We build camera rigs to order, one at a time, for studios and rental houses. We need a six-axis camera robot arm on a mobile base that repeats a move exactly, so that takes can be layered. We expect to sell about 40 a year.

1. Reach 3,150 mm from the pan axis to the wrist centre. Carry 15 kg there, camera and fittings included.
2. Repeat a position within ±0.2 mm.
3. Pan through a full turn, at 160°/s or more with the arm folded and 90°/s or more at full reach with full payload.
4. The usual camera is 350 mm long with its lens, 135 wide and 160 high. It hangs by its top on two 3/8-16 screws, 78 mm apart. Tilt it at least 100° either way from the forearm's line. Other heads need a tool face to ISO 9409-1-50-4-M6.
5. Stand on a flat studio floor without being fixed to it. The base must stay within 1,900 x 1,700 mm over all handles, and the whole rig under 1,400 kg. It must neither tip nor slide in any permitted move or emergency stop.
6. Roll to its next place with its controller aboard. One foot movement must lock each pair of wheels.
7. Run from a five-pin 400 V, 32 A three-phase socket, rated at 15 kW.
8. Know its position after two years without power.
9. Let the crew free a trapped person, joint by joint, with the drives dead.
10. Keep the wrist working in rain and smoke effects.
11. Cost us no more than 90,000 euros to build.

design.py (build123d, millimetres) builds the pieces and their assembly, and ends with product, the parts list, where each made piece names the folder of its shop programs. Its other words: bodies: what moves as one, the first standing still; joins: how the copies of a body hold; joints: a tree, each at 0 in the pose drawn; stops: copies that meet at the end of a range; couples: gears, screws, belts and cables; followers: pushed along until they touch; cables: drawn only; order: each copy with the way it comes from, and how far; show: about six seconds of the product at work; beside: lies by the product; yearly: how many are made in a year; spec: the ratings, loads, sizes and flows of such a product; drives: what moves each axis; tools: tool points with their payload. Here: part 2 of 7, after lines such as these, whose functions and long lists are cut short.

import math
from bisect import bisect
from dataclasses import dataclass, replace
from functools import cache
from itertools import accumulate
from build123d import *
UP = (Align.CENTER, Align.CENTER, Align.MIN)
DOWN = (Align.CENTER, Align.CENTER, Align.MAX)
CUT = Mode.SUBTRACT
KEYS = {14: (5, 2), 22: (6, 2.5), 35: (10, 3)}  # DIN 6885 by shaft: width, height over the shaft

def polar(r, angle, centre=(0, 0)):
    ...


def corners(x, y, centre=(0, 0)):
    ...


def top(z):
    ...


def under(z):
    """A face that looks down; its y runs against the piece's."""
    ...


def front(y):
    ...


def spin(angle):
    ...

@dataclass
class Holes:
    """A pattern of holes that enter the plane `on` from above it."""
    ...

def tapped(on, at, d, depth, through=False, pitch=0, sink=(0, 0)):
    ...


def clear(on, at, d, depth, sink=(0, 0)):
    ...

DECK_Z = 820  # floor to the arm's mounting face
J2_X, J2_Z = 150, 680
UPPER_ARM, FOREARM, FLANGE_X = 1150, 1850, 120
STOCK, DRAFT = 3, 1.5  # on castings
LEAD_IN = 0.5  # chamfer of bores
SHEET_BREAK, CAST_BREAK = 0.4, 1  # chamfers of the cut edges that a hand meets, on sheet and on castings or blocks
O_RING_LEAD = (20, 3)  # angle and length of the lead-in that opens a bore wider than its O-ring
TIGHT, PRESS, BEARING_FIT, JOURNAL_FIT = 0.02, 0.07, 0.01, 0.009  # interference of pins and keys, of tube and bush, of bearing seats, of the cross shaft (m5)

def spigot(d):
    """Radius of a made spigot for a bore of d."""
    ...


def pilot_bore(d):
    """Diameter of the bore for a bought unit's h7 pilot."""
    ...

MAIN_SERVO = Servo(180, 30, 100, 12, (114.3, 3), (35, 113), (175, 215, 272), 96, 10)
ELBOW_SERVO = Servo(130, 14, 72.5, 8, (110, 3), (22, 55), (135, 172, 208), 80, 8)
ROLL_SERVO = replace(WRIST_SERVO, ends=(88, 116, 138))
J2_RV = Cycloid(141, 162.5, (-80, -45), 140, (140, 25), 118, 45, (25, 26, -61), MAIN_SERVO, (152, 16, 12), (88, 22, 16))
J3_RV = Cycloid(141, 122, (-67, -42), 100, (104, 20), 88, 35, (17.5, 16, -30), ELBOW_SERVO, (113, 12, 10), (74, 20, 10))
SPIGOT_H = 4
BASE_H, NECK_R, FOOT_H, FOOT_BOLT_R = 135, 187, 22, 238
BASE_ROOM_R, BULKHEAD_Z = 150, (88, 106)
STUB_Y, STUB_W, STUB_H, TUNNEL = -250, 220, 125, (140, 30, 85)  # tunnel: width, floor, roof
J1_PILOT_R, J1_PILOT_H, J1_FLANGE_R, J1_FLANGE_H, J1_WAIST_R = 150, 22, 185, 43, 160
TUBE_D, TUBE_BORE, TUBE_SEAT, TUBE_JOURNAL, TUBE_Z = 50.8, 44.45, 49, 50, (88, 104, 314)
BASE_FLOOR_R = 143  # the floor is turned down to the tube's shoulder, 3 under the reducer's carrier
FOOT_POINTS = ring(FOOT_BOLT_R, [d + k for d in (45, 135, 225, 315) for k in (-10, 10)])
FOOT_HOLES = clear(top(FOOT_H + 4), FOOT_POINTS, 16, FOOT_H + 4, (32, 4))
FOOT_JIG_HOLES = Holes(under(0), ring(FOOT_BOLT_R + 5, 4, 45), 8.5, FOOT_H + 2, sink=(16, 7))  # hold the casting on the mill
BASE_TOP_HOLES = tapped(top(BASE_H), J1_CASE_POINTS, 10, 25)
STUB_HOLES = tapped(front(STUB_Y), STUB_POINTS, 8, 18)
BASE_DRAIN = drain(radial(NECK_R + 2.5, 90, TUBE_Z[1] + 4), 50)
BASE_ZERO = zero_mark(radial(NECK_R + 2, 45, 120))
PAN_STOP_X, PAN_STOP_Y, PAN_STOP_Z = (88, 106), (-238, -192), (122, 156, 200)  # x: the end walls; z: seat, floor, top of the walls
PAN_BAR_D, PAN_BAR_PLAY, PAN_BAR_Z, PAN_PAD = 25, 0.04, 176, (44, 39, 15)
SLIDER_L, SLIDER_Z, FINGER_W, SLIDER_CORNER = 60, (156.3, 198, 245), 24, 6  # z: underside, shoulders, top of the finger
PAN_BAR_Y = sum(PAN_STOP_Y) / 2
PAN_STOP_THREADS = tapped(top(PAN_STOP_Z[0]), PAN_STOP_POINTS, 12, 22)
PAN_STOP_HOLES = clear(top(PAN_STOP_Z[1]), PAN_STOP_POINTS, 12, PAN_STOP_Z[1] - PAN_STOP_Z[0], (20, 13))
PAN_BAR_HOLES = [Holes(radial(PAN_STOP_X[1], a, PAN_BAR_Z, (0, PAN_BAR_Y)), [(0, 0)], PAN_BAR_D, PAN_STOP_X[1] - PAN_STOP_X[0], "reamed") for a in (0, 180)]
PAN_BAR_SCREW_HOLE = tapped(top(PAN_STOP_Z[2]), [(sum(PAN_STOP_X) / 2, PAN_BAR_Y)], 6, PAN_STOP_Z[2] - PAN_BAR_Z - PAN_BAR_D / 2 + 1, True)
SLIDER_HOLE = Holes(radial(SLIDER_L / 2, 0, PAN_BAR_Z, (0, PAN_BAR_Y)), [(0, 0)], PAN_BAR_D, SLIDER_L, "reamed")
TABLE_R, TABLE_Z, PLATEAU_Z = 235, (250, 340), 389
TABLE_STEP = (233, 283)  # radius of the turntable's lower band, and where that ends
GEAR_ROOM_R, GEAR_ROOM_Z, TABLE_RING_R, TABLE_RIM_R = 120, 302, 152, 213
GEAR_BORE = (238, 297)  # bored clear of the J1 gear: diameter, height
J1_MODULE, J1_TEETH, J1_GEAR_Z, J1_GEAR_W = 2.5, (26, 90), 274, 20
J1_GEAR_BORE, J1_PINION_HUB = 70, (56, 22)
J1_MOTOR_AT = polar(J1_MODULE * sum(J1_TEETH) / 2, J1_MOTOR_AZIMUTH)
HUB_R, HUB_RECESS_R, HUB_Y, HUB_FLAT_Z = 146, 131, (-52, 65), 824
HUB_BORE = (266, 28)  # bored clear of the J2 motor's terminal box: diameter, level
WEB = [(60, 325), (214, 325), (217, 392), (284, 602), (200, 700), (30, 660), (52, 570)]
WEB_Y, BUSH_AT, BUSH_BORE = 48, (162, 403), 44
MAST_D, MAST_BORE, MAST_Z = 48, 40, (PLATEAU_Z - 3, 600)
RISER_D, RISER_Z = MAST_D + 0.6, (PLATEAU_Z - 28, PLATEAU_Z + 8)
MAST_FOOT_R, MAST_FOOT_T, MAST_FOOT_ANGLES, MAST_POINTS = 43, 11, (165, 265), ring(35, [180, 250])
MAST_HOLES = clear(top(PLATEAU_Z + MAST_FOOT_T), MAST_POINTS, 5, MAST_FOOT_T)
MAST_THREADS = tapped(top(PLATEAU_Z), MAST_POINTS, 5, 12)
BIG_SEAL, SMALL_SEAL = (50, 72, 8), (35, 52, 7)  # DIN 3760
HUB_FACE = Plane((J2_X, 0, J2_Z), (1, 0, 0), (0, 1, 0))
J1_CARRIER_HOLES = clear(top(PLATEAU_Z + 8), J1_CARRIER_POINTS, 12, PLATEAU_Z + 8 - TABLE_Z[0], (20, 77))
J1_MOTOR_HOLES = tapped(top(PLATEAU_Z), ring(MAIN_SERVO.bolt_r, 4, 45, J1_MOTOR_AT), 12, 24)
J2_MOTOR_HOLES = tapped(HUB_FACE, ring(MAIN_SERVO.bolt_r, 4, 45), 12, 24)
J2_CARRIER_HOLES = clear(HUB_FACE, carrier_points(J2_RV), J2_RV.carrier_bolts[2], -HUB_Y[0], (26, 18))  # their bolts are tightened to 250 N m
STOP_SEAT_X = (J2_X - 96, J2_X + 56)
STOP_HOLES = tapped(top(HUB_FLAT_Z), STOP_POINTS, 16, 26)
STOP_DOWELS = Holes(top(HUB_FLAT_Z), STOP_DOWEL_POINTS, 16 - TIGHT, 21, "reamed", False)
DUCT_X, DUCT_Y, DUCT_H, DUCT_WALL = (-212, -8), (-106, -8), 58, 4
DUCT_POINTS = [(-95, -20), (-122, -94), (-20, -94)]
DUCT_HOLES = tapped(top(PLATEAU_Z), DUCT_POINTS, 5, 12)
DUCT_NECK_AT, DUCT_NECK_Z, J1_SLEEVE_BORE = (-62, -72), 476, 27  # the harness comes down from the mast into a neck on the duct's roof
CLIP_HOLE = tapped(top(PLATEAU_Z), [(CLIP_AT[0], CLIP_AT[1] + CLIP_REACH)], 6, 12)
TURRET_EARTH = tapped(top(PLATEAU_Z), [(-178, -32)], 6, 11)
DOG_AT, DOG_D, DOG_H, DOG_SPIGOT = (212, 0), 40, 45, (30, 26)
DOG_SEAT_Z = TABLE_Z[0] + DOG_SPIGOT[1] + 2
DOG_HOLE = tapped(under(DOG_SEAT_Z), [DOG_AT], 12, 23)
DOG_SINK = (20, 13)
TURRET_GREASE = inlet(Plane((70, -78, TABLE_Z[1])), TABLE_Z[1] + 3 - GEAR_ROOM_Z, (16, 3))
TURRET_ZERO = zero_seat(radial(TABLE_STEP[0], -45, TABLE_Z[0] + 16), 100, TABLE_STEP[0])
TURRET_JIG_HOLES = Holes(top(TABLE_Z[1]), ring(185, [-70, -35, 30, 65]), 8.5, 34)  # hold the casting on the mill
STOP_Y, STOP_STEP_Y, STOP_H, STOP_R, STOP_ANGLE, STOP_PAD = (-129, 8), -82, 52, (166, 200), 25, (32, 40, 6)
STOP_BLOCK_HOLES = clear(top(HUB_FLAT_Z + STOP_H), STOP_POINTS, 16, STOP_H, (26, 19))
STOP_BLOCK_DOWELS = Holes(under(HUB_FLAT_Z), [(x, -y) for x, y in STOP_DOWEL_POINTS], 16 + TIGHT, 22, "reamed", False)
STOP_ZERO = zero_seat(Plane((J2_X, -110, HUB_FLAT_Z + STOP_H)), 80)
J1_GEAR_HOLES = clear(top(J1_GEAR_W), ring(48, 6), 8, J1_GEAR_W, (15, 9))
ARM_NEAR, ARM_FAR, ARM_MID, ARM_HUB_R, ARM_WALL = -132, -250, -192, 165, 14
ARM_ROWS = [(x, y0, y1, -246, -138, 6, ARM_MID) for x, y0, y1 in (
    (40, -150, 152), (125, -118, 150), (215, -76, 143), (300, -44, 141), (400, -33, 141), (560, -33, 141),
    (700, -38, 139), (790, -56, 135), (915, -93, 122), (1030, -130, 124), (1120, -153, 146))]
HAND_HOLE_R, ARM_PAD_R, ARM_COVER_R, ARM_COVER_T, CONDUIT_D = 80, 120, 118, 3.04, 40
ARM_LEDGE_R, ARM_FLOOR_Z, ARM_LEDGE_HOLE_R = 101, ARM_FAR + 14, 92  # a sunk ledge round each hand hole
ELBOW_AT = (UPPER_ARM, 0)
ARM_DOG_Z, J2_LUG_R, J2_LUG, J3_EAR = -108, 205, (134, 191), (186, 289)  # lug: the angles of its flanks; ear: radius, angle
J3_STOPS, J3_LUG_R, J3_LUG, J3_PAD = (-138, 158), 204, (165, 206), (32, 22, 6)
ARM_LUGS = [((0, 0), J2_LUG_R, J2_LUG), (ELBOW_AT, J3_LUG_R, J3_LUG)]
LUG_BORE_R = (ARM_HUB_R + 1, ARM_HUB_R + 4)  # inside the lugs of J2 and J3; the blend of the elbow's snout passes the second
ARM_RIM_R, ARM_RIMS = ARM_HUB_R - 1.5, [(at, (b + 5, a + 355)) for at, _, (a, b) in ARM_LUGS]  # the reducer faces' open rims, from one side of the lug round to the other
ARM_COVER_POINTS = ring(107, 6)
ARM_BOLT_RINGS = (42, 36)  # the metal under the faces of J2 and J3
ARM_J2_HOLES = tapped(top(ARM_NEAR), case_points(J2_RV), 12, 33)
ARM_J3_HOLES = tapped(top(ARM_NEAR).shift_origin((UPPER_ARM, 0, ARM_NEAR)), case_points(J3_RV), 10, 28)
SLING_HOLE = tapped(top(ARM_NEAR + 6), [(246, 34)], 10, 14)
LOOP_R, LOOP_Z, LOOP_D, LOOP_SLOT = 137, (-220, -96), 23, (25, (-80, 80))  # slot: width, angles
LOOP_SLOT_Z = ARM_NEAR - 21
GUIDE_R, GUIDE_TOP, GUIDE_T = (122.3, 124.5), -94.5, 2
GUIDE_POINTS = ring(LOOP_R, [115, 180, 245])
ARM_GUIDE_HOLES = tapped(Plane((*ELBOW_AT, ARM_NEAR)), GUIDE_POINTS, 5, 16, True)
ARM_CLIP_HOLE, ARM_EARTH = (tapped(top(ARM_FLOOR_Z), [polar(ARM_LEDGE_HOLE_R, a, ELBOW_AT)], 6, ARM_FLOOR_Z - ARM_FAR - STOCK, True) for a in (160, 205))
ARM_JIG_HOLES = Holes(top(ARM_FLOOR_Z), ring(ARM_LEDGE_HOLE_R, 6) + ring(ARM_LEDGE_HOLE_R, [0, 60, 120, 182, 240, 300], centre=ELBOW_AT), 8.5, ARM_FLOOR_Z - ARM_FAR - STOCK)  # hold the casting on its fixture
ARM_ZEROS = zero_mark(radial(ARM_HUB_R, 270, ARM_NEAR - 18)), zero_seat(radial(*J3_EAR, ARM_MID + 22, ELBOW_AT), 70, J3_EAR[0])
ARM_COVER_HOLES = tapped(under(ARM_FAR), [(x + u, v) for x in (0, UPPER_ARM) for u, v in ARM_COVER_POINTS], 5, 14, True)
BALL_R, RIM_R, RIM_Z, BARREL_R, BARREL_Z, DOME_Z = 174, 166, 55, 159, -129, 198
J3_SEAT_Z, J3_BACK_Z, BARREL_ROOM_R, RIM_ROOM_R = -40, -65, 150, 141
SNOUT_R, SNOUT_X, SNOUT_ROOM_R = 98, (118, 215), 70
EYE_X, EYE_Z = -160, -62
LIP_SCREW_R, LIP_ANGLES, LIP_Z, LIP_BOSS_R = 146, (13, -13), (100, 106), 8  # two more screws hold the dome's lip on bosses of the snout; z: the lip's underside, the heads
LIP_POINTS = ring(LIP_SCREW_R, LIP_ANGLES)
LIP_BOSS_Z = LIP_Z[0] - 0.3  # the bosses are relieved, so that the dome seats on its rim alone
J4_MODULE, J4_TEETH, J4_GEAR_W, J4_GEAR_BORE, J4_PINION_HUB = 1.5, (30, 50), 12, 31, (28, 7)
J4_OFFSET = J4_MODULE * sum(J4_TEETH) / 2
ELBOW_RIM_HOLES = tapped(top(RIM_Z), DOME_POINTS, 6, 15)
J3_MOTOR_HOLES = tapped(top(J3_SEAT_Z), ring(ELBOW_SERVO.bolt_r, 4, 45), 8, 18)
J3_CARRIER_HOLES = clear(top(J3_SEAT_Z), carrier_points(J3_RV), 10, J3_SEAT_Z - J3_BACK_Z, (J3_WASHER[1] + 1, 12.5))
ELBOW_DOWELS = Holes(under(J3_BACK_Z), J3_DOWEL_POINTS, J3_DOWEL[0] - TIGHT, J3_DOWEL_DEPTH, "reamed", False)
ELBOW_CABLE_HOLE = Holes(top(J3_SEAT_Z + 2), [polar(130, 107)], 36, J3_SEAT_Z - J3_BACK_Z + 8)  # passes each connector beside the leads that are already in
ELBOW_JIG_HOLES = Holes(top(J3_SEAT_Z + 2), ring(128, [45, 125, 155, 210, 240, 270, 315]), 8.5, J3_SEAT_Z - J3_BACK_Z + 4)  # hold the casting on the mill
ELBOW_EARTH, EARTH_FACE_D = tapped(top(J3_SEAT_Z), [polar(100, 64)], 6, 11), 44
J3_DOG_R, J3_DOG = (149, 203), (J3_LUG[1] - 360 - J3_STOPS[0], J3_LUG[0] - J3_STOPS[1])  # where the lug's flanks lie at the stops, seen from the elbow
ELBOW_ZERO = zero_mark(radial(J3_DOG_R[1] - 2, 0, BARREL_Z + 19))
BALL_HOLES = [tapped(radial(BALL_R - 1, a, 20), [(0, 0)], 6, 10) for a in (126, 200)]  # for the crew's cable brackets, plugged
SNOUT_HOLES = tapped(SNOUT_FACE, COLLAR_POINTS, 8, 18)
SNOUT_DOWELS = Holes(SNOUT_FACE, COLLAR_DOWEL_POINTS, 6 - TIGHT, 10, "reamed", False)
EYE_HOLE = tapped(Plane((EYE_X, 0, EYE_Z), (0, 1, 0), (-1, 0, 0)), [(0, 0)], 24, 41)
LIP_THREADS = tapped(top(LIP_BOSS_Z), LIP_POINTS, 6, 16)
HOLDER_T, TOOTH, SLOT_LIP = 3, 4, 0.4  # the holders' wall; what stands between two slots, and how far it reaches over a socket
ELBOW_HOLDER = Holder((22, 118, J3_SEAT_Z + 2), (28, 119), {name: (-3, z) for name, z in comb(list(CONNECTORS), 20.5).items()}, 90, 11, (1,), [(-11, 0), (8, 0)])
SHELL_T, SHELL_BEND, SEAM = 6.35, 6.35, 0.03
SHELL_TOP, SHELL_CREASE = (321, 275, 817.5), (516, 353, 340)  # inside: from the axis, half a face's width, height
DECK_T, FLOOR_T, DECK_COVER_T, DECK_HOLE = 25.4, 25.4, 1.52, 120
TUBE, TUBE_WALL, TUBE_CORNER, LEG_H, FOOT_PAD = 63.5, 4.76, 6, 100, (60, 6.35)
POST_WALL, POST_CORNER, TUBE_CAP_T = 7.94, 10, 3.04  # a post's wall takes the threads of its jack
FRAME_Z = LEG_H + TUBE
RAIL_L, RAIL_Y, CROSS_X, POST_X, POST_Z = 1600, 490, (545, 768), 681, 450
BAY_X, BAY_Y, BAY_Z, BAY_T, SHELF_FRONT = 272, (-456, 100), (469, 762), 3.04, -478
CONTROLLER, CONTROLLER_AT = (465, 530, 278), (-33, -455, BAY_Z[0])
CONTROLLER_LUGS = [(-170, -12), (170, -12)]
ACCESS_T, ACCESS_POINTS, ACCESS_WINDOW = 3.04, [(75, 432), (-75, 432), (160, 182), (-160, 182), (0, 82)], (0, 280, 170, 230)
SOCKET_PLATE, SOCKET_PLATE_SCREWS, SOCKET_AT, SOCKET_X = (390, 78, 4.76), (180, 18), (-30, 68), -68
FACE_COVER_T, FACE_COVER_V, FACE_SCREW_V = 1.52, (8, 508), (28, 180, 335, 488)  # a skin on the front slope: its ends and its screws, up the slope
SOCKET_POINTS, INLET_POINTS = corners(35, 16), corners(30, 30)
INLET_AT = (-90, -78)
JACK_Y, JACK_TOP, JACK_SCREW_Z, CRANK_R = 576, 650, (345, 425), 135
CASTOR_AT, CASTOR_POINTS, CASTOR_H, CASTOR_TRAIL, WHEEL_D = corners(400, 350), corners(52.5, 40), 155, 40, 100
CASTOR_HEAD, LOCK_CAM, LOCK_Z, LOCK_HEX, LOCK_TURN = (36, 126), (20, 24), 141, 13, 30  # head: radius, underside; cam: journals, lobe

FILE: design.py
LOCK_X, LOCK_ROD, LOCK_HUB_R, PEDAL_REACH = [x for x, _ in CASTOR_AT[:2]], (-386, 554), 15, 120
PEDAL_Y, LOCK_COLLAR_Y = RAIL_Y + TUBE / 2 + 0.5, RAIL_Y - TUBE / 2 - 0.5
LOCK_RAIL_HOLES = Holes(Plane((0, TUBE / 2, 0), (1, 0, 0), (0, 1, 0)), [(LEG_H + TUBE / 2 - LOCK_Z, x) for x in LOCK_X], 16, TUBE)
LOCK_SCREW_HOLE = tapped(Plane((0, LOCK_HUB_R, 6), (1, 0, 0), (0, 1, 0)), [(0, 0)], 6, LOCK_HUB_R - LOCK_HEX / 2, True)
CORNER_PLATE, CORNER_PLATE_Z = (CROSS_X[1] - CROSS_X[0] - TUBE - 2 * SEAM, 140, 9.53), 135  # in each corner of the chassis, for the bogies of a track
WEIGHT, WEIGHT_NOTCH, HANDLE_D = (260, 153, 101.6), (110, 78), 19.05  # the notch takes a whole hand
TRAY, TRAY_T, TRAY_AT = (268, 110, 20), 3.04, (-662, 250)  # inside; keeps the third block aboard
LASHING_X, GRIP_Z, GRIP_L = 565, 500, 200
RACK_T, RACK_TILT, RACK_EDGE, RACK_LEGS = 4.76, 28, (-728, 426), (110, 90)
RACK = Pos(RACK_EDGE[0], 0, RACK_EDGE[1]) * Rot(0, RACK_TILT, 0)
DECK_COVER_POINTS = [(s * 302, y) for s in (1, -1) for y in (-250, -85, 85, 250)] + [(x, 302) for x in (-230, 0, 230)] + [(-230, -302), (230, -302)]
DECK_HOLES = [tapped(top(DECK_Z), FOOT_POINTS, 16, DECK_T, True), tapped(top(DECK_Z), DECK_COVER_POINTS, 6, 12)]
FLOOR_HOLES = tapped(under(FRAME_Z), [(x + u, y + v) for x, y in CASTOR_AT for u, v in CASTOR_POINTS], 12, FLOOR_T, True)
SHELF_HOLES = tapped(top(BAY_Z[0]), [(CONTROLLER_AT[0] + x, CONTROLLER_AT[1] + y) for x, y in CONTROLLER_LUGS], 6, SHELL_T, True)
EARTH_HOLE = tapped(top(FRAME_Z + FLOOR_T), [(-420, 40)], 6, 12)
POST_HOLES = [tapped(Plane((s * TUBE / 2, 0, 0), (0, s, 0), (s, 0, 0)), [(0, z) for z in JACK_SCREW_Z], 8, POST_WALL, True) for s in (1, -1)]


@dataclass(frozen=True)
class Facet:
    """One side of the shell: an upright skirt and a slope. Origin: the middle of the crease, inside; outward is -y."""

    reach: float  # from the pedestal's axis
    inset: float  # how far the slope's top lies further in
    low_w: float  # half widths
    top_w: float

    @property
    def lean(self):
        return math.degrees(math.atan2(self.inset, SHELL_TOP[2] - SHELL_CREASE[2]))

    @property
    def setback(self):
        return SHELL_BEND * math.tan(math.radians(self.lean / 2))

    @property
    def slope(self):
        return Plane((0, 0, 0), (1, 0, 0), (0, -math.cos(math.radians(self.lean)), math.sin(math.radians(self.lean))))

    def up_slope(self, z):
        return (z - SHELL_CREASE[2]) / math.cos(math.radians(self.lean))

    def half_width(self, v):
        return self.low_w - (self.low_w - self.top_w) * v / self.up_slope(SHELL_TOP[2])

    def place(self, turn):
        return Rot(0, 0, turn) * Pos(0, -self.reach, SHELL_CREASE[2])


SIDE = Facet(SHELL_CREASE[0], SHELL_CREASE[0] - SHELL_TOP[0], SHELL_CREASE[1], SHELL_TOP[1])
CORNER = Facet(*(v / math.sqrt(2) for v in (sum(SHELL_CREASE[:2]), sum(SHELL_CREASE[:2]) - sum(SHELL_TOP[:2]), SHELL_CREASE[0] - SHELL_CREASE[1], SHELL_TOP[0] - SHELL_TOP[1])))
SLOPE = SIDE.slope.offset(SHELL_T)
ACCESS_HOLES = tapped(SLOPE, ACCESS_POINTS, 6, SHELL_T, True)
FACE_COVER_HOLES = tapped(SLOPE, [(s * (SIDE.half_width(v) - 20), v) for s in (1, -1) for v in FACE_SCREW_V], 5, SHELL_T, True)
SOCKET_PLATE_HOLES = tapped(SLOPE, corners(*SOCKET_PLATE_SCREWS, SOCKET_AT), 6, SHELL_T, True)
SOCKET_HOLES = tapped(top(SOCKET_PLATE[2]), [(SOCKET_X + x, y) for x, y in SOCKET_POINTS], 4, SOCKET_PLATE[2], True)
INLET_HOLES = tapped(front(-SHELL_T), [(INLET_AT[0] + x, INLET_AT[1] + y) for x, y in INLET_POINTS], 5, SHELL_T, True)


# ================================================================ features
def disc(r, z0, z1, at=(0, 0), mode=Mode.ADD, on=Plane.XY):
    with Locations(on.location * Pos(*at, min(z0, z1))):
        Cylinder(r, abs(z1 - z0), align=UP, mode=mode)


def block(x, y, z, mode=Mode.ADD):
    with Locations((min(x), min(y), min(z))):
        Box(abs(x[1] - x[0]), abs(y[1] - y[0]), abs(z[1] - z[0]), align=Align.MIN, mode=mode)


def seat(r, mouth, floor, at=(0, 0), on=Plane.XY, lead=(45, LEAD_IN)):
    """A bore with a lead-in at its mouth."""
    way, (angle, length) = math.copysign(1, floor - mouth), lead
    section = outline([(0, mouth), (r + length * math.tan(math.radians(angle)), mouth), (r, mouth + way * length), (r, floor), (0, floor)], Plane.XZ)
    add(on.location * Pos(*at) * Solid.revolve(section, 360, Axis.Z), mode=CUT)


def outline(points, on=Plane.XY):
    """A face through the points; a point with a third entry lies on an arc between its neighbours."""
    edges, k = [], 0
    while k < len(points):
        a, b = points[k], points[(k + 1) % len(points)]
        if len(b) > 2:
            edges.append(Edge.make_three_point_arc(a[:2], b[:2], points[(k + 2) % len(points)][:2]))
        else:
            edges.append(Edge.make_line(a[:2], b[:2]))
        k += len(b) - 1
    face = Face(Wire(edges))
    return on * (face if face.normal_at().Z > 0 else -face)


def turned(profile, mode=Mode.ADD, at=Location()):
    """Revolves an (r, z) profile about z."""
    add(at * Solid.revolve(outline(profile, Plane.XZ), 360, Axis.Z), mode=mode)


def sector(r0, r1, a0, a1, centre=(0, 0)):
    mid = (a0 + a1) / 2
    return [polar(r0, a0, centre), polar(r1, a0, centre), (*polar(r1, mid, centre), "arc"), polar(r1, a1, centre), polar(r0, a1, centre), (*polar(r0, mid, centre), "arc")]


def rounded(points, radius, on=Plane.XY):
    face = outline(points)
    return on * face.fillet_2d(radius, face.vertices())


def ridged(z0, z1, half=260):
    """A slab along x that thins away from y = 0, for the draft of a pattern pulled along y."""
    fall = half * math.tan(math.radians(1.2))
    return Solid.extrude(outline([(0, z0), (half, z0 + fall), (half, z1 - fall), (0, z1), (-half, z1 - fall), (-half, z0 + fall)], Plane.YZ.offset(-400)), (800, 0, 0))


def drill(*patterns):
    """Cuts hole patterns. Threads are plain at their major diameter; blind ones are drilled three pitches deeper."""
    for h in patterns:
        steps = [(h.d, h.depth)] + [h.sink] * bool(h.sink[0])
        if h.kind == "tapped" and not h.through:
            steps.append((round(h.d - h.pitch, 1), h.depth + 3 * h.pitch))
        for d, depth in steps:
            with Locations(*[h.on.location * Pos(*p) for p in h.at]):
                Cylinder(d / 2, depth, align=DOWN, mode=CUT)


def blend(builder, radius, where=lambda middle: True):
    """Rounds the edges in which the last feature meets the rest."""
    fillet(builder.edges(Select.NEW).filter_by(lambda e: where(e @ 0.5)), radius)


def break_rim(r, z, way, at=(0, 0), angles=()):
    """Chamfers a casting's round rim at its faced end, which looks along `way` in z: all round, or between two angles, where it runs out in a cone."""
    c, (start, end) = CAST_BREAK, angles or (0, 360)
    vee = [(r + c, z - 2 * way * c), (r - 2 * c, z + way * c), (r + 4 * c, z + way * c)]
    add(Pos(*at) * spin(start) * Solid.revolve(outline(vee, Plane.XZ), end - start, Axis.Z), mode=CUT)
    for angle, turn in zip(angles, (1, -1)):
        add(Pos(*at) * spin(angle) * Solid.revolve(outline([*vee[:2], (r + c, z + way * c)], Plane.XZ), 180, Axis((r + c, 0, 0), (0, 0, turn))), mode=CUT)


def keyway(shaft, z0, z1):
    width, height = KEYS[shaft]
    disc(shaft / 2, z0, z1, mode=CUT)
    block((0, shaft / 2 + height + 0.3), (-width / 2, width / 2), (z0, z1), CUT)


def rod(points, r):
    """A round bar along a bent line, with a ball at each knee."""
    for a, b in zip(points, points[1:]):
        disc(r, 0, (Vector(b) - Vector(a)).length, on=Plane(a, z_dir=Vector(b) - Vector(a)))
    with Locations(*points[1:-1]):
        Sphere(r * 1.3)


BACKLASH = 0.05  # of the module


def flank(module, teeth):
    """Radius and half angle of an involute tooth, from root to tip."""
    r, pressure = module * teeth / 2, math.radians(20)
    base, involute = r * math.cos(pressure), lambda a: math.tan(a) - a
    half = lambda at: math.degrees((math.pi / 2 - BACKLASH) / teeth + involute(pressure) - involute(math.acos(min(base / at, 1))))
    root, tip = r - 1.25 * module, r + module
    start = max(root, base)
    return [(at, half(at)) for at in [root] * (root < base) + [start, (start + tip) / 2, tip]]


def gear_outline(module, teeth, on):
    side, points = flank(module, teeth), []
    for k in range(teeth):
        for sign, run in ((-1, side), (1, side[::-1])):
            points += [(*polar(r, 360 * k / teeth + sign * a), *["arc"] * (r == side[-2][0])) for r, a in run]
    return outline(points, on)


def section(x, y0, y1, z0, z1, n, mid):
    """A full, rounded outline across x, which leans in from its widest line by the draft."""
    y, half, edges = (y0 + y1) / 2, (y1 - y0) / 2, []
    for high in (z1 - mid, z0 - mid):
        lean = math.tan(math.radians(DRAFT + 0.5)) * abs(high)
        turns = [k * math.pi / 400 for k in range(401)]
        rise = [abs(math.sin(t)) ** (2 / n) if 0 < k < 400 else 0 for k, t in enumerate(turns)]
        fine = [Vector(x, y + (half - lean * r) * math.copysign(abs(math.cos(t)) ** (2 / n), math.cos(t)), mid + high * r) for t, r in zip(turns, rise)]
        run = [0, *accumulate((b - a).length for a, b in zip(fine, fine[1:]))]
        spots = [(bisect(run, s := run[-1] * k / 16) - 1, s) for k in range(1, 16)]
        points = [fine[0], *(fine[i] + (fine[i + 1] - fine[i]) * ((s - run[i]) / (run[i + 1] - run[i])) for i, s in spots), fine[-1]]
        ways = [Vector(0, -lean, way * high).normalized() * (run[-1] / 16) for way in (1, -1)]
        edges.append(Edge.make_spline(points, ways, parameters=list(range(17)), scale=False))
    return Wire(edges)


def flowing(rows, wall=0, count=22):
    """A smooth solid along x through the rows, or the room inside its wall."""
    rows = [(x, y0 + wall, y1 - wall, z0 + wall, z1 - wall, n, mid) for x, y0, y1, z0, z1, n, mid in rows]
    rates = [[(v - u) / (b[0] - a[0]) for u, v in zip(a, b)] for a, b in zip(rows, rows[1:])]
    slopes = [rates[0], *([2 * p * q / (p + q) if p * q > 0 else 0 for p, q in zip(a, b)] for a, b in zip(rates, rates[1:])), rates[-1]]
    wires = []
    for i in range(count):
        x = rows[0][0] + (rows[-1][0] - rows[0][0]) * i / (count - 1)
        k = min(bisect([r[0] for r in rows], x), len(rows) - 1) - 1
        h = rows[k + 1][0] - rows[k][0]
        t = (x - rows[k][0]) / h
        wires.append(section(*((1 + 2 * t) * (1 - t) ** 2 * a + t * (1 - t) ** 2 * h * p + t * t * (3 - 2 * t) * b + t * t * (t - 1) * h * q for a, b, p, q in zip(rows[k], rows[k + 1], slopes[k], slopes[k + 1]))))
    return Solid.make_loft(wires)


# ================================================================ base and J1
@cache
def base_blank():
    with BuildPart() as blank:
        turned([(0, -STOCK), (212, -STOCK), (211, 12), (200, 21, "arc"), (195, 36), (NECK_R, BASE_H + STOCK), (0, BASE_H + STOCK)])
        with BuildSketch(top(-STOCK)):
            with PolarLocations(FOOT_BOLT_R - 24, 4, 45):
                RectangleRounded(104, 140, 28)
        extrude(amount=FOOT_H + 2 + STOCK, taper=2)
        blend(blank, 4, lambda p: p.Z > -STOCK + 0.1)
        extrude(rounded(corners(STUB_W / 2, 68, (0, STUB_Y + 62)), 8, top(-STOCK)), STUB_H + STOCK, taper=DRAFT)
        blend(blank, 4, lambda p: p.Z > FOOT_H + 8)
        turned([(0, BULKHEAD_Z[1]), (J1_PILOT_R - STOCK - 4, BULKHEAD_Z[1]), (J1_PILOT_R - STOCK - 1, BULKHEAD_Z[1] + 3), (J1_PILOT_R - STOCK, BASE_H + STOCK), (0, BASE_H + STOCK)], CUT)
    return blank.part


@cache
def base_room():
    with BuildPart() as room:
        turned([(0, -STOCK), (BASE_ROOM_R, -STOCK), (BASE_ROOM_R - 3, BULKHEAD_Z[0] - 8), (BASE_ROOM_R - 11, BULKHEAD_Z[0]), (0, BULKHEAD_Z[0])])
        extrude(rounded(corners(TUNNEL[0] / 2, (TUNNEL[2] - TUNNEL[1]) / 2, (0, sum(TUNNEL[1:]) / 2)), 10, front(-100)), 156)
    return room.part


def make_base():
    with BuildPart() as base:
        add(base_blank())
        add(base_room(), mode=CUT)
        block((-300, 300), (-300, 300), (-10, 0), CUT)
        block((-300, 300), (-300, 300), (BASE_H, 200), CUT)
        block((-300, 300), (-300, STUB_Y), (-10, 200), CUT)
        block((-300, 300), (-300, PAN_STOP_Y[1] + 1), (PAN_STOP_Z[0], 200), CUT)
        seat(pilot_bore(2 * J1_PILOT_R) / 2, BASE_H, BASE_H - J1_PILOT_H - 2, lead=O_RING_LEAD)
        disc(BASE_FLOOR_R, TUBE_Z[1], BASE_H, mode=CUT)
        seat(TUBE_SEAT / 2, TUBE_Z[1], TUBE_Z[0])
        drill(FOOT_HOLES, FOOT_JIG_HOLES, BASE_TOP_HOLES, STUB_HOLES, PAN_STOP_THREADS, BASE_ZERO, *BASE_DRAIN)
        with Locations(*FOOT_JIG_HOLES.seats()):  # the drill's point
            Cone(2, FOOT_JIG_HOLES.sink[0] / 2, 3.6, align=DOWN, mode=CUT)
    return base.part


def make_pan_stop_bracket():
    (inside, outside), (seat_z, floor, high) = PAN_STOP_X, PAN_STOP_Z
    with BuildPart() as bracket:
        extrude(rounded(corners(outside, (PAN_STOP_Y[1] - PAN_STOP_Y[0]) / 2, (0, PAN_BAR_Y)), 2, top(seat_z)), high - seat_z)
        block((-inside, inside), PAN_STOP_Y, (floor, high), CUT)
        drill(PAN_STOP_HOLES, *PAN_BAR_HOLES, PAN_BAR_SCREW_HOLE)
    return bracket.part


def slider_outline():
    low, shoulder, high = SLIDER_Z
    half = [(SLIDER_L / 2, low), (SLIDER_L / 2, shoulder), (FINGER_W / 2, shoulder), (FINGER_W / 2, high)]
    return rounded(half + [(-x, z) for x, z in half[::-1]], SLIDER_CORNER, front(PAN_STOP_Y[1]))


def make_pan_stop_slider():  # the bracket's floor keeps it upright
    with BuildPart() as slider:
        extrude(slider_outline(), PAN_STOP_Y[1] - PAN_STOP_Y[0])
        drill(SLIDER_HOLE)
    return slider.part


def make_pan_stop_bar():
    return round_tube(PAN_BAR_D - PAN_BAR_PLAY, 0, -PAN_STOP_X[1], PAN_STOP_X[1])


def make_pan_stop_pad():
    with BuildPart() as pad:
        extrude(rounded(corners(PAN_PAD[0] / 2, PAN_PAD[1] / 2), 3), PAN_PAD[2])
        disc(PAN_BAR_D / 2 + 0.5, 0, PAN_PAD[2], mode=CUT)
    return pad.part


CABLE_TUBE = [(TUBE_SEAT / 2 - 0.5, TUBE_Z[0]), ((TUBE_SEAT + PRESS) / 2, TUBE_Z[0] + 1), ((TUBE_SEAT + PRESS) / 2, TUBE_Z[1]), (TUBE_D / 2, TUBE_Z[1]),
              (TUBE_D / 2, TUBE_Z[2] - 26), (TUBE_JOURNAL / 2, TUBE_Z[2] - 25), (TUBE_JOURNAL / 2, TUBE_Z[2] - 2), (TUBE_JOURNAL / 2 - 0.8, TUBE_Z[2])]


def make_cable_tube():
    with BuildPart() as tube:
        turned([(TUBE_BORE / 2, TUBE_Z[0]), *CABLE_TUBE, (TUBE_BORE / 2, TUBE_Z[2])])
    return tube.part


def make_j1_gear():
    with BuildPart() as gear:
        extrude(gear_outline(J1_MODULE, J1_TEETH[1], Plane.XY), J1_GEAR_W)
        seat(J1_GEAR_BORE / 2, 0, J1_GEAR_W)
        drill(J1_GEAR_HOLES)
    return gear.part


def pinion_screw_hole(width, hub, shaft, d):
    return tapped(Plane((hub[0] / 2, 0, width + hub[1] / 2), (0, 1, 0), (1, 0, 0)), [(0, 0)], d, (hub[0] - shaft) / 2, True)


J1_PINION = (J1_MODULE, J1_TEETH[0], J1_GEAR_W + 4, J1_PINION_HUB, MAIN_SERVO.shaft[0], 8)
J4_PINION = (J4_MODULE, J4_TEETH[0], J4_GEAR_W + 2, J4_PINION_HUB, ROLL_SERVO.shaft[0], 4)


def pinion(module, teeth, width, hub, shaft, screw):
    with BuildPart() as gear:
        extrude(gear_outline(module, teeth, Plane.XY), width)
        disc(hub[0] / 2, width, width + hub[1])
        keyway(shaft, 0, width + hub[1])
        seat(shaft / 2, width + hub[1], 0)
        drill(pinion_screw_hole(width, hub, shaft, screw))
    return gear.part


def make_j1_pinion():
    return pinion(*J1_PINION)


# ================================================================ turret
PLATEAU = [(-221, 0), (-217, -75), (-190, -112), (20, -112), (62, -50), (70, 0), (J1_MOTOR_AT[0] + 108, J1_MOTOR_AT[1] + 40), (J1_MOTOR_AT[0], J1_MOTOR_AT[1] + 115, "arc"), (J1_MOTOR_AT[0] - 115, J1_MOTOR_AT[1] + 6)]


@cache
def turret_blank():
    side = front(0)
    with BuildPart() as table:
        r, z = TABLE_STEP
        turned([(0, TABLE_Z[0] - STOCK), (r, TABLE_Z[0] - STOCK), (r, z - 2), (TABLE_R, z), (TABLE_R, TABLE_Z[1] + 1), (0, TABLE_Z[1] + 1)])
        add(ridged(200, TABLE_Z[1]), mode=Mode.INTERSECT)
    with BuildPart() as plateau:
        extrude(outline(PLATEAU, top(320)), 80)
        add(ridged(326, PLATEAU_Z + 7), mode=Mode.INTERSECT)
    with BuildPart() as blank:
        add([table.part, plateau.part])
        extrude(rounded(WEB, 6, side), WEB_Y, both=True, taper=DRAFT)
        extrude(rounded([(STOP_SEAT_X[0], 740), (STOP_SEAT_X[1], 740), (STOP_SEAT_X[1], HUB_FLAT_Z + 4), (STOP_SEAT_X[0], HUB_FLAT_Z + 4)], 4, side), -HUB_Y[0] - 2, both=True, taper=DRAFT)
        lean = math.tan(math.radians(DRAFT))
        turned([(0, HUB_Y[0] - STOCK), (HUB_R - 12, HUB_Y[0] - STOCK), (HUB_R - 1.2, HUB_Y[0] + 8), (HUB_R, 0), (HUB_R - HUB_Y[1] * lean, HUB_Y[1] - 3), (HUB_R - 4.5, HUB_Y[1]), (0, HUB_Y[1])], at=HUB_FACE.location)
        turned([(0, STOCK), (HUB_RECESS_R - 6, STOCK), (HUB_RECESS_R - 2, STOCK + 4), (HUB_RECESS_R, HUB_Y[1] + 1), (0, HUB_Y[1] + 1)], CUT, HUB_FACE.location)
        # The web is pocketed: shallow on the motors' side, either side of a diagonal rib, and deep behind
        for pocket in ([(196, 440), (230, 545), (160, 520), (108, 440)], [(76, 428), (128, 520), (72, 545)]):
            extrude(rounded(pocket, 8, front(WEB_Y - 14)), 15, (0, 1, 0), taper=-4, mode=CUT)
        extrude(rounded([(92, 362), (192, 362), (194, 398), (236, 540), (150, 520), (78, 545)], 10, front(-2)), WEB_Y, (0, -1, 0), taper=-2.5, mode=CUT)
        fillet([e for y in (WEB_Y - 14, -2) for e in blank.faces().filter_by(Plane.XZ).filter_by_position(Axis.Y, y - 0.1, y + 0.1).edges()], 5)
    return blank.part


@cache
def turret_room():
    low, roof = TABLE_Z[0] - STOCK - 1, PLATEAU_Z - 26
    inside = outline([(-196, 0), (-192, -66), (-176, -88), (6, -88), (36, -40), (40, 0), (-12, 135), (-100, 196), (-190, 110)], top(low))
    with BuildPart() as high:  # under the plateau
        extrude(inside, roof - low)
        disc(TABLE_RING_R, low, roof, mode=CUT)
        disc(TABLE_RIM_R, low, roof, mode=Mode.INTERSECT)
    with BuildPart() as harness:
        extrude(inside, roof - low)
        disc(GEAR_ROOM_R - 6, GEAR_ROOM_Z + 20, roof, mode=Mode.INTERSECT)
    with BuildPart() as room:
        turned([(TABLE_RING_R, low), (TABLE_RIM_R, low), (TABLE_RIM_R, 298), (TABLE_RIM_R - 8, 306), (TABLE_RING_R + 8, 306), (TABLE_RING_R, 298)])
        add([high.part, harness.part])
        disc(DOG_D / 2 + 2, low - 1, PLATEAU_Z, DOG_AT, CUT)
        disc(62, low - 1, PLATEAU_Z, J1_MOTOR_AT, CUT)
        for point in J1_MOTOR_HOLES.at:
            disc(15, roof - 13, PLATEAU_Z, point, CUT)
        disc(GEAR_ROOM_R - STOCK, low, GEAR_ROOM_Z - 2)
        disc(29, GEAR_ROOM_Z - 10, GEAR_ROOM_Z + 30)
        disc(43, J1_GEAR_Z - 10, PLATEAU_Z - 6, J1_MOTOR_AT)
    return room.part

def make_turret():
    with BuildPart() as turret:
        add(turret_blank())
        add(turret_room(), mode=CUT)
        # Underside: the J1 carrier's face and pilot, the gear's room, the dog's seat, the seal of the cable tube
        block((-300, 300), (-300, 300), (200, TABLE_Z[0]), CUT)
        break_rim(TABLE_STEP[0], TABLE_Z[0], -1)
        seat(pilot_bore(2 * GEAR_ROOM_R) / 2, TABLE_Z[0], TABLE_Z[0] + 7)
        disc(GEAR_BORE[0] / 2, TABLE_Z[0], GEAR_BORE[1], mode=CUT)
        seat(DOG_SPIGOT[0] / 2, TABLE_Z[0], DOG_SEAT_Z, DOG_AT)
        disc(48, GEAR_ROOM_Z - 5, GEAR_ROOM_Z, mode=CUT)
        seat(BIG_SEAL[1] / 2, GEAR_ROOM_Z, GEAR_ROOM_Z + BIG_SEAL[2])
        # Top: seats of the J1 motor, the duct and the stop block
        block((-300, 0), (-300, 300), (PLATEAU_Z, PLATEAU_Z + 20), CUT)
        plateau = turret.faces().filter_by(Plane.XY).filter_by_position(Axis.Z, PLATEAU_Z - 0.1, PLATEAU_Z + 0.1)[0]
        chamfer([e for e in plateau.outer_wire().edges() if e.center().X < -1], CAST_BREAK)
        seat(pilot_bore(MAIN_SERVO.pilot[0]) / 2, PLATEAU_Z, PLATEAU_Z - 7, J1_MOTOR_AT)
        disc(RISER_D / 2, *RISER_Z, mode=CUT)
        block((0, 300), (-100, 100), (HUB_FLAT_Z, HUB_FLAT_Z + 20), CUT)
        # Hub: the J2 motor in front, the reducer's carrier behind, the seal between them
        seat(HUB_BORE[0] / 2, HUB_Y[1], HUB_BORE[1], on=HUB_FACE)
        disc(MAIN_SERVO.bolt_r + 19, 0, 10, mode=CUT, on=HUB_FACE)
        seat(pilot_bore(MAIN_SERVO.pilot[0]) / 2, 0, -6, on=HUB_FACE)
        seat(BIG_SEAL[1] / 2, -6, -38, on=HUB_FACE)
        disc(29, 0, HUB_Y[0], mode=CUT, on=HUB_FACE)
        disc(HUB_R + 2, HUB_Y[0], HUB_Y[0] - 10, mode=CUT, on=HUB_FACE)
        seat(pilot_bore(2 * J2_RV.spigot_r) / 2, HUB_Y[0], HUB_Y[0] + SPIGOT_H + 1, on=HUB_FACE)
        seat(BUSH_BORE / 2, -WEB_Y, 5, BUSH_AT, front(0))
        drill(J1_CARRIER_HOLES, J1_MOTOR_HOLES, J2_MOTOR_HOLES, J2_CARRIER_HOLES, STOP_HOLES, STOP_DOWELS, DUCT_HOLES, MAST_THREADS, CLIP_HOLE, TURRET_EARTH, DOG_HOLE,
              *TURRET_GREASE, TURRET_ZERO, TURRET_JIG_HOLES)
    return turret.part


BUSH = [(BUSH_BORE / 2 - 0.5, -20), ((BUSH_BORE + PRESS) / 2, -19), ((BUSH_BORE + PRESS) / 2, 0), (31.5, 0), (31.5, 4), (29, 7)]
BUSH_HOLE = 36


def make_cable_bush():
    with BuildPart() as bush:
        turned([(BUSH_HOLE / 2, -20), *BUSH, (BUSH_HOLE / 2, 7)])
    return bush.part


def make_zero_dog():  # J1's striker; z = 0 is its shoulder on the turntable
    r, length = spigot(DOG_SPIGOT[0]), DOG_SPIGOT[1]
    with BuildPart() as dog:
        turned([(0, -length), (r - 1, -length), (r, 1 - length), (r, 0), (DOG_D / 2, 0), (DOG_D / 2, DOG_H - 1), (DOG_D / 2 - 1, DOG_H), (0, DOG_H)])
        drill(clear(top(DOG_H), [(0, 0)], 12, DOG_H + length, DOG_SINK))
    return dog.part


def stop_point(r, side):
    return polar(r, 90 - side * STOP_ANGLE, (J2_X, J2_Z))


STOP_CROWN = [stop_point(STOP_R[1], 1), (J2_X + 52, HUB_FLAT_Z + STOP_H), (J2_X - 52, HUB_FLAT_Z + STOP_H), stop_point(STOP_R[1], -1)]
STOP_PROFILE = [(STOP_CROWN[-1][0], HUB_FLAT_Z), (STOP_CROWN[0][0], HUB_FLAT_Z), *STOP_CROWN]
STOP_NOSE = [stop_point(STOP_R[0], -1), (*stop_point(STOP_R[0], 0), "arc"), stop_point(STOP_R[0], 1), *STOP_CROWN]


def make_stop_block():
    with BuildPart() as stop:
        extrude(outline(STOP_PROFILE, front(STOP_Y[1])), STOP_Y[1] - STOP_STEP_Y)
        extrude(outline(STOP_NOSE, front(STOP_STEP_Y)), STOP_STEP_Y - STOP_Y[0])
        chamfer([e for end in (0, -1) for e in stop.faces().sort_by(Axis.Y)[end].edges()], CAST_BREAK)
        drill(STOP_BLOCK_HOLES, STOP_BLOCK_DOWELS, STOP_ZERO)
    return stop.part


def rubber_pad(length, width, thickness, corner=2):
    with BuildPart() as pad:
        extrude(rounded(corners(length / 2, width / 2), corner), thickness)
    return pad.part


def make_stop_pad():
    return rubber_pad(*STOP_PAD)


CONDUIT_AT = (-168, PLATEAU_Z + 27)
LEADS_AT = (-66, PLATEAU_Z + 24)


def make_cable_duct():
    (x0, x1), (y0, y1), z0, z1, w = DUCT_X, DUCT_Y, PLATEAU_Z, PLATEAU_Z + DUCT_H, DUCT_WALL
    hood = lambda i: [(x0 + i, z0 - i), (x1 - i, z0 - i), (x1 - i, z1 - 8 - i / 2), (x1 - 8 - i / 2, z1 - i), (x0 + 26, z1 - i), (*polar(26 - i, 135, (x0 + 26, z1 - 26)), "arc"), (x0 + i, z1 - 26)]
    with BuildPart() as room:
        extrude(outline(hood(w), front(y1 - w)), y1 - y0 - 2 * w)
        disc(MAST_FOOT_R + 1 + w, z0 - w, z1, mode=CUT)
    with BuildPart() as duct:
        extrude(outline(hood(0), front(y1)), y1 - y0)
        disc(MAST_FOOT_R + 1, z0, z1, mode=CUT)  # its corner is drawn in round the mast
        disc(MAST_D / 2, z1, DUCT_NECK_Z, DUCT_NECK_AT)
        add(room.part, mode=CUT)
        seat(MAST_BORE / 2, DUCT_NECK_Z, z1 - w, DUCT_NECK_AT)
        for point in DUCT_POINTS:
            disc(8.5, z0, z1 - 3, point)
        drill(clear(top(z1), DUCT_POINTS, 5, DUCT_H, (10, DUCT_H - 11)))
        disc(CONDUIT_D / 2, -1, w + 1, CONDUIT_AT, CUT, front(y0 + w))
        disc(BUSH_HOLE / 2, -1, w + 1, LEADS_AT, CUT, Plane.YZ.offset(x1 - w))
    return duct.part


def make_harness_mast():  # its flared lower end is the spigot that centres it in the turret
    (low, high), r, bore = MAST_Z, MAST_D / 2, MAST_BORE / 2
    with BuildPart() as mast:
        turned([(bore + 1.5, low), (r - 1, low), (r, low + 1), (r, high - 1), (r - 1, high), (bore + LEAD_IN, high), (bore, high - LEAD_IN), (bore, low + 6)])
        extrude(rounded(sector(r - 2, MAST_FOOT_R, *MAST_FOOT_ANGLES), 1.5, top(PLATEAU_Z)), MAST_FOOT_T)
        drill(MAST_HOLES)
    return mast.part


# ================================================================ upper arm
def lug(centre, r, angles, z0, z1):
    """A sector on a hub's rim, drafted both ways from the parting."""
    lean = lambda z: abs(z - ARM_MID) * math.tan(math.radians(2))
    cuts = [outline(sector(146 + lean(z), r - lean(z), angles[0] + lean(z) / 2.5, angles[1] - lean(z) / 2.5, centre), top(z)) for z in (z0, ARM_MID, z1)]
    add(Solid.make_loft([c.outer_wire() for c in cuts], ruled=True))


@cache
def arm_blank():
    r = ARM_HUB_R
    hub = [(0, ARM_FAR + STOCK), (ARM_LEDGE_R - 2, ARM_FAR + STOCK), (ARM_LEDGE_R, ARM_FAR - STOCK), (ARM_PAD_R, ARM_FAR - STOCK), (ARM_PAD_R + 3, ARM_FAR + 2), (r - 26, ARM_FAR + 2), (r - 8.3, ARM_FAR + 9, "arc"), (r - 1, ARM_FAR + 27), (r, ARM_MID), (r - 1.6, ARM_NEAR + STOCK), (0, ARM_NEAR + STOCK)]
    with BuildPart() as blank:
        add(flowing(ARM_ROWS))
        for x in (0, UPPER_ARM):
            turned(hub, at=Pos(x, 0, 0))
            blend(blank, 6)
        lug((0, 0), J2_LUG_R, (J2_LUG[0] - 2, J2_LUG[1] + 2), ARM_MID - 30, ARM_DOG_Z)  # meets the turret's stop block
        lug(ELBOW_AT, J3_LUG_R, (J3_LUG[0] - 2, J3_LUG[1] + 2), ARM_MID - 10, ARM_DOG_Z)  # the stop of J3
        lug(ELBOW_AT, J3_EAR[0], (J3_EAR[1] - 17, J3_EAR[1] + 17), ARM_MID - 40, ARM_MID + 40)  # the ear of J3's zero mark
        blend(blank, 6)
        # The pad for the lifting sling
        extrude(rounded(corners(40, 40, SLING_HOLE.at[0]), 6, top(ARM_NEAR - 14)), 20, taper=8)
        blend(blank, 5)
    return blank.part


@cache
def arm_room():
    floor, roofs = ARM_FLOOR_Z, [ARM_NEAR - t for t in ARM_BOLT_RINGS]
    with BuildPart() as room:
        add(flowing(ARM_ROWS, ARM_WALL))
        for x, roof in zip((0, UPPER_ARM), roofs):
            disc(ARM_HUB_R + 6, roof - 1, 0, (x, 0), CUT)
        for x, roof, pilot in zip((0, UPPER_ARM), roofs, (J2_RV.pilot[0], J3_RV.pilot[0])):
            turned([(0, ARM_FAR - 10), (HAND_HOLE_R, ARM_FAR - 10), (HAND_HOLE_R, floor), (138, floor), (150, floor + 12), (150, roof), (pilot - 4, roof), (pilot - 4, ARM_NEAR + 10), (0, ARM_NEAR + 10)], at=Pos(x, 0, 0))
        roof = roofs[1]
        turned([(124, roof - 2), (150, roof - 2), (150, roof + 16), (145, roof + 21), (129, roof + 21), (124, roof + 16)], at=Pos(*ELBOW_AT))  # keeps the walls even round J3's bolt ring
    return room.part


def make_upper_arm():
    with BuildPart() as arm:
        add(arm_blank())
        add(arm_room(), mode=CUT)
        for at, rv, bore in zip(((0, 0), ELBOW_AT), (J2_RV, J3_RV), LUG_BORE_R):
            disc(bore, ARM_NEAR, ARM_NEAR + 40, at, CUT)
            disc(ARM_HUB_R, ARM_FAR, ARM_FAR - 10, at, CUT)
            seat(pilot_bore(2 * rv.pilot[0]) / 2, ARM_NEAR, ARM_NEAR - rv.pilot[1] - 2, at, lead=O_RING_LEAD)
        for at, r, flanks in ARM_LUGS:  # their flanks are milled radial
            for flank, way in zip(flanks, (-1, 1)):
                extrude(outline(sector(ARM_HUB_R, r + 5, *sorted((flank, flank + 5 * way)), at), top(ARM_NEAR)), 30, mode=CUT)
        for at, angles in ARM_RIMS:
            break_rim(ARM_RIM_R, ARM_NEAR, 1, at=at, angles=angles)
        width, (start, end) = LOOP_SLOT
        with BuildSketch(top(ARM_NEAR)):
            SlotArc(Edge.make_circle(LOOP_R, Plane((*ELBOW_AT, 0)), start, end), width)
        extrude(amount=LOOP_SLOT_Z - ARM_NEAR, mode=CUT)
        drill(ARM_J2_HOLES, ARM_J3_HOLES, ARM_GUIDE_HOLES, ARM_CLIP_HOLE, ARM_EARTH, ARM_COVER_HOLES, SLING_HOLE, ARM_JIG_HOLES, *ARM_ZEROS)
    return arm.part


def make_elbow_stop_pad():
    return rubber_pad(*J3_PAD)


def make_harness_guide():  # a smooth cap over the J3 reducer's flange and bolts, for the loop to roll on
    (inner, outer), lip = GUIDE_R, J3_RV.body_r + 3
    with BuildPart() as guide:
        turned([(inner, ARM_NEAR), (outer, ARM_NEAR), (outer, GUIDE_TOP - 2), (outer - 2, GUIDE_TOP), (lip, GUIDE_TOP), (lip, GUIDE_TOP - GUIDE_T), (inner, GUIDE_TOP - GUIDE_T)])
        for x, y in GUIDE_POINTS:
            extrude(spin(math.degrees(math.atan2(y, x))) * rounded([(inner + 1, -12), (LOOP_R + 7, -7), (LOOP_R + 7, 7), (inner + 1, 12)], 1, top(ARM_NEAR)), HOLDER_T)
        drill(clear(top(ARM_NEAR + HOLDER_T), GUIDE_POINTS, 5, HOLDER_T))
    return guide.part


def arm_cover(hole):
    with BuildPart() as cover:
        disc(ARM_COVER_R, 0, ARM_COVER_T)
        drill(clear(top(ARM_COVER_T), ARM_COVER_POINTS, 5, ARM_COVER_T))
        if hole:
            disc(hole / 2, 0, ARM_COVER_T, mode=CUT)
    return cover.part


def make_shoulder_cover():
    return arm_cover(CONDUIT_D)


def make_elbow_cover():
    return arm_cover(0)


# ================================================================ elbow and J4
SNOUT = Plane((0, 0, 0), (0, 1, 0), (1, 0, 0))
SNOUT_FLAT = 83  # the rim is faced up to here, either side of the snout


def dog_outline():
    """J3's dog at the parting. Drafted down to the lug's top, its flanks stand a pad's thickness from the lug's."""
    gap = J3_PAD[2] + ARM_DOG_Z * math.tan(math.radians(DRAFT))
    low, high = ([polar(r, a, polar(gap, a + turn)) for r in J3_DOG_R] for a, turn in zip(J3_DOG, (90, -90)))
    return rounded([*low, (*polar(J3_DOG_R[1], sum(J3_DOG) / 2), "arc"), *high[::-1]], 6)


@cache
def elbow_blank():
    with BuildPart() as blank:
        turned([(0, BARREL_Z - STOCK), (BARREL_R, BARREL_Z - STOCK), (169.5, -62, "arc"), (BALL_R, 0), (171.5, 29, "arc"), (RIM_R - 0.8, RIM_Z + STOCK), (0, RIM_Z + STOCK)])
        turned([(0, SNOUT_X[0] - 5), (SNOUT_R, SNOUT_X[0]), (SNOUT_R, SNOUT_X[1] + 10), (0, SNOUT_X[1] + 10)], at=SNOUT.location)
        blend(blank, 30, lambda p: p.Z < RIM_Z)
        extrude(rounded([(-107, -36), (-60, -44), (-60, 44), (-107, 36)], 10, SNOUT.offset(105)), 125)  # bulge over the J4 motor
        extrude(rounded([(70, -22), (106, -14), (106, 14), (70, 22)], 6, SNOUT.offset(130)), 100)  # boss of the outer loom
        extrude(dog_outline(), -BARREL_Z - 3, (0, 0, -1), taper=DRAFT)
        with Locations(*[(*p, LIP_Z[0] + STOCK - 24) for p in LIP_POINTS]):
            Cone(LIP_BOSS_R + 1, LIP_BOSS_R, 24, align=UP)
        extrude(outline([(-200, -140), (SNOUT_X[1] + 2, -140), (SNOUT_X[1] + 5.5, 0), (SNOUT_X[1] + 2, 140), (-200, 140)], front(200)), 400, mode=Mode.INTERSECT)
    return blank.part


@cache
def elbow_room():
    with BuildPart() as room:  # the motors' room
        turned([(0, J3_SEAT_Z + 2), (150, J3_SEAT_Z + 2), (160, -24), (162, 0), (158, 20), (RIM_ROOM_R, 34), (RIM_ROOM_R, RIM_Z + 10), (0, RIM_Z + 10)])
        block((SNOUT_X[0] - 8, 200), (-SNOUT_R - 8, SNOUT_R + 8), (-60, 120), CUT)
        disc(SNOUT_ROOM_R, 80, SNOUT_X[1] + 12, on=SNOUT)
        extrude(rounded(corners(34, 34, (-J4_OFFSET, 0)), 9, SNOUT.offset(80)), SNOUT_X[1] - 68)
        block((0, SNOUT_X[0] + 16), (-120, 120), (-120, J3_SEAT_Z + 2), CUT)
    with BuildPart() as barrel:  # the reducer's room, which the harness runs round
        turned([(0, BARREL_Z - 10), (BARREL_ROOM_R, BARREL_Z - 10), (BARREL_ROOM_R + 2, J3_BACK_Z - 10), (BARREL_ROOM_R - 6, J3_BACK_Z - 2), (0, J3_BACK_Z - 2)])
        disc(22, -104, -200, (0, EYE_Z), on=SNOUT, mode=CUT)
        disc(SNOUT_ROOM_R + 14, 126, 200, on=SNOUT, mode=CUT)
    return room.part, barrel.part


def make_elbow_housing():
    with BuildPart() as elbow:
        add(elbow_blank())
        add(elbow_room(), mode=CUT)
        block((-200, 200), (-200, 200), (BARREL_Z - 10, BARREL_Z), CUT)
        block((SNOUT_X[1], 300), (-200, 200), (-200, 200), CUT)
        extrude(outline([(-200, -200), (200, -200), (200, -SNOUT_FLAT), (100, -SNOUT_FLAT), (100, SNOUT_FLAT), (200, SNOUT_FLAT), (200, 200), (-200, 200)], top(RIM_Z)), 10, mode=CUT)
        disc(ELBOW_SERVO.bolt_r + 16, J3_SEAT_Z, J3_SEAT_Z + 5, mode=CUT)
        disc(EARTH_FACE_D / 2, J3_SEAT_Z, J3_SEAT_Z + 5, ELBOW_EARTH.at[0], CUT)
        seat(pilot_bore(ELBOW_SERVO.pilot[0]) / 2, J3_SEAT_Z, J3_SEAT_Z - 5)
        seat(SMALL_SEAL[1] / 2, J3_SEAT_Z - 5, J3_SEAT_Z - 17)
        disc(21, J3_SEAT_Z, J3_BACK_Z, mode=CUT)
        disc(J3_RV.body_r + 3, J3_BACK_Z - 5, J3_BACK_Z, mode=CUT)
        seat(pilot_bore(2 * J3_RV.spigot_r) / 2, J3_BACK_Z, J3_BACK_Z + SPIGOT_H + 1)
        disc(27, 0, 30, mode=CUT, on=EYE_HOLE.on)
        block((100, 200), (-100, 100), (LIP_BOSS_Z, LIP_Z[0] + 10), CUT)
        drill(ELBOW_RIM_HOLES, LIP_THREADS, J3_MOTOR_HOLES, J3_CARRIER_HOLES, ELBOW_DOWELS, ELBOW_CABLE_HOLE, ELBOW_EARTH, SNOUT_HOLES, SNOUT_DOWELS, EYE_HOLE, ELBOW_JIG_HOLES, ELBOW_HOLDER.threads,
              ELBOW_ZERO, *BALL_HOLES)
    return elbow.part


def dome_shape(points, lean, low):
    with BuildPart() as shape:
        with BuildSketch(Plane.XZ):
            with BuildLine():
                curve = Spline(*points, tangents=((-lean, 1), (-1, 0)))
                Polyline(curve @ 1, (0, points[-1][1]), (0, low), *[(points[0][0], low)] * (low != points[0][1]), curve @ 0)
            make_face()
        revolve(axis=Axis.Z)
    return shape.part


@cache
def dome_room():  # the wall thickens steadily from the crown to the rim, which feeds it
    return dome_shape([(RIM_ROOM_R + 1, RIM_Z - STOCK), (128, 112), (95, 160), (4, DOME_Z - 8)], 0.06, RIM_Z - STOCK - 2)


def snout_arch():
    return SNOUT.location * Pos(0, 0, 100) * Solid.make_cylinder(SNOUT_R + 4, 100)
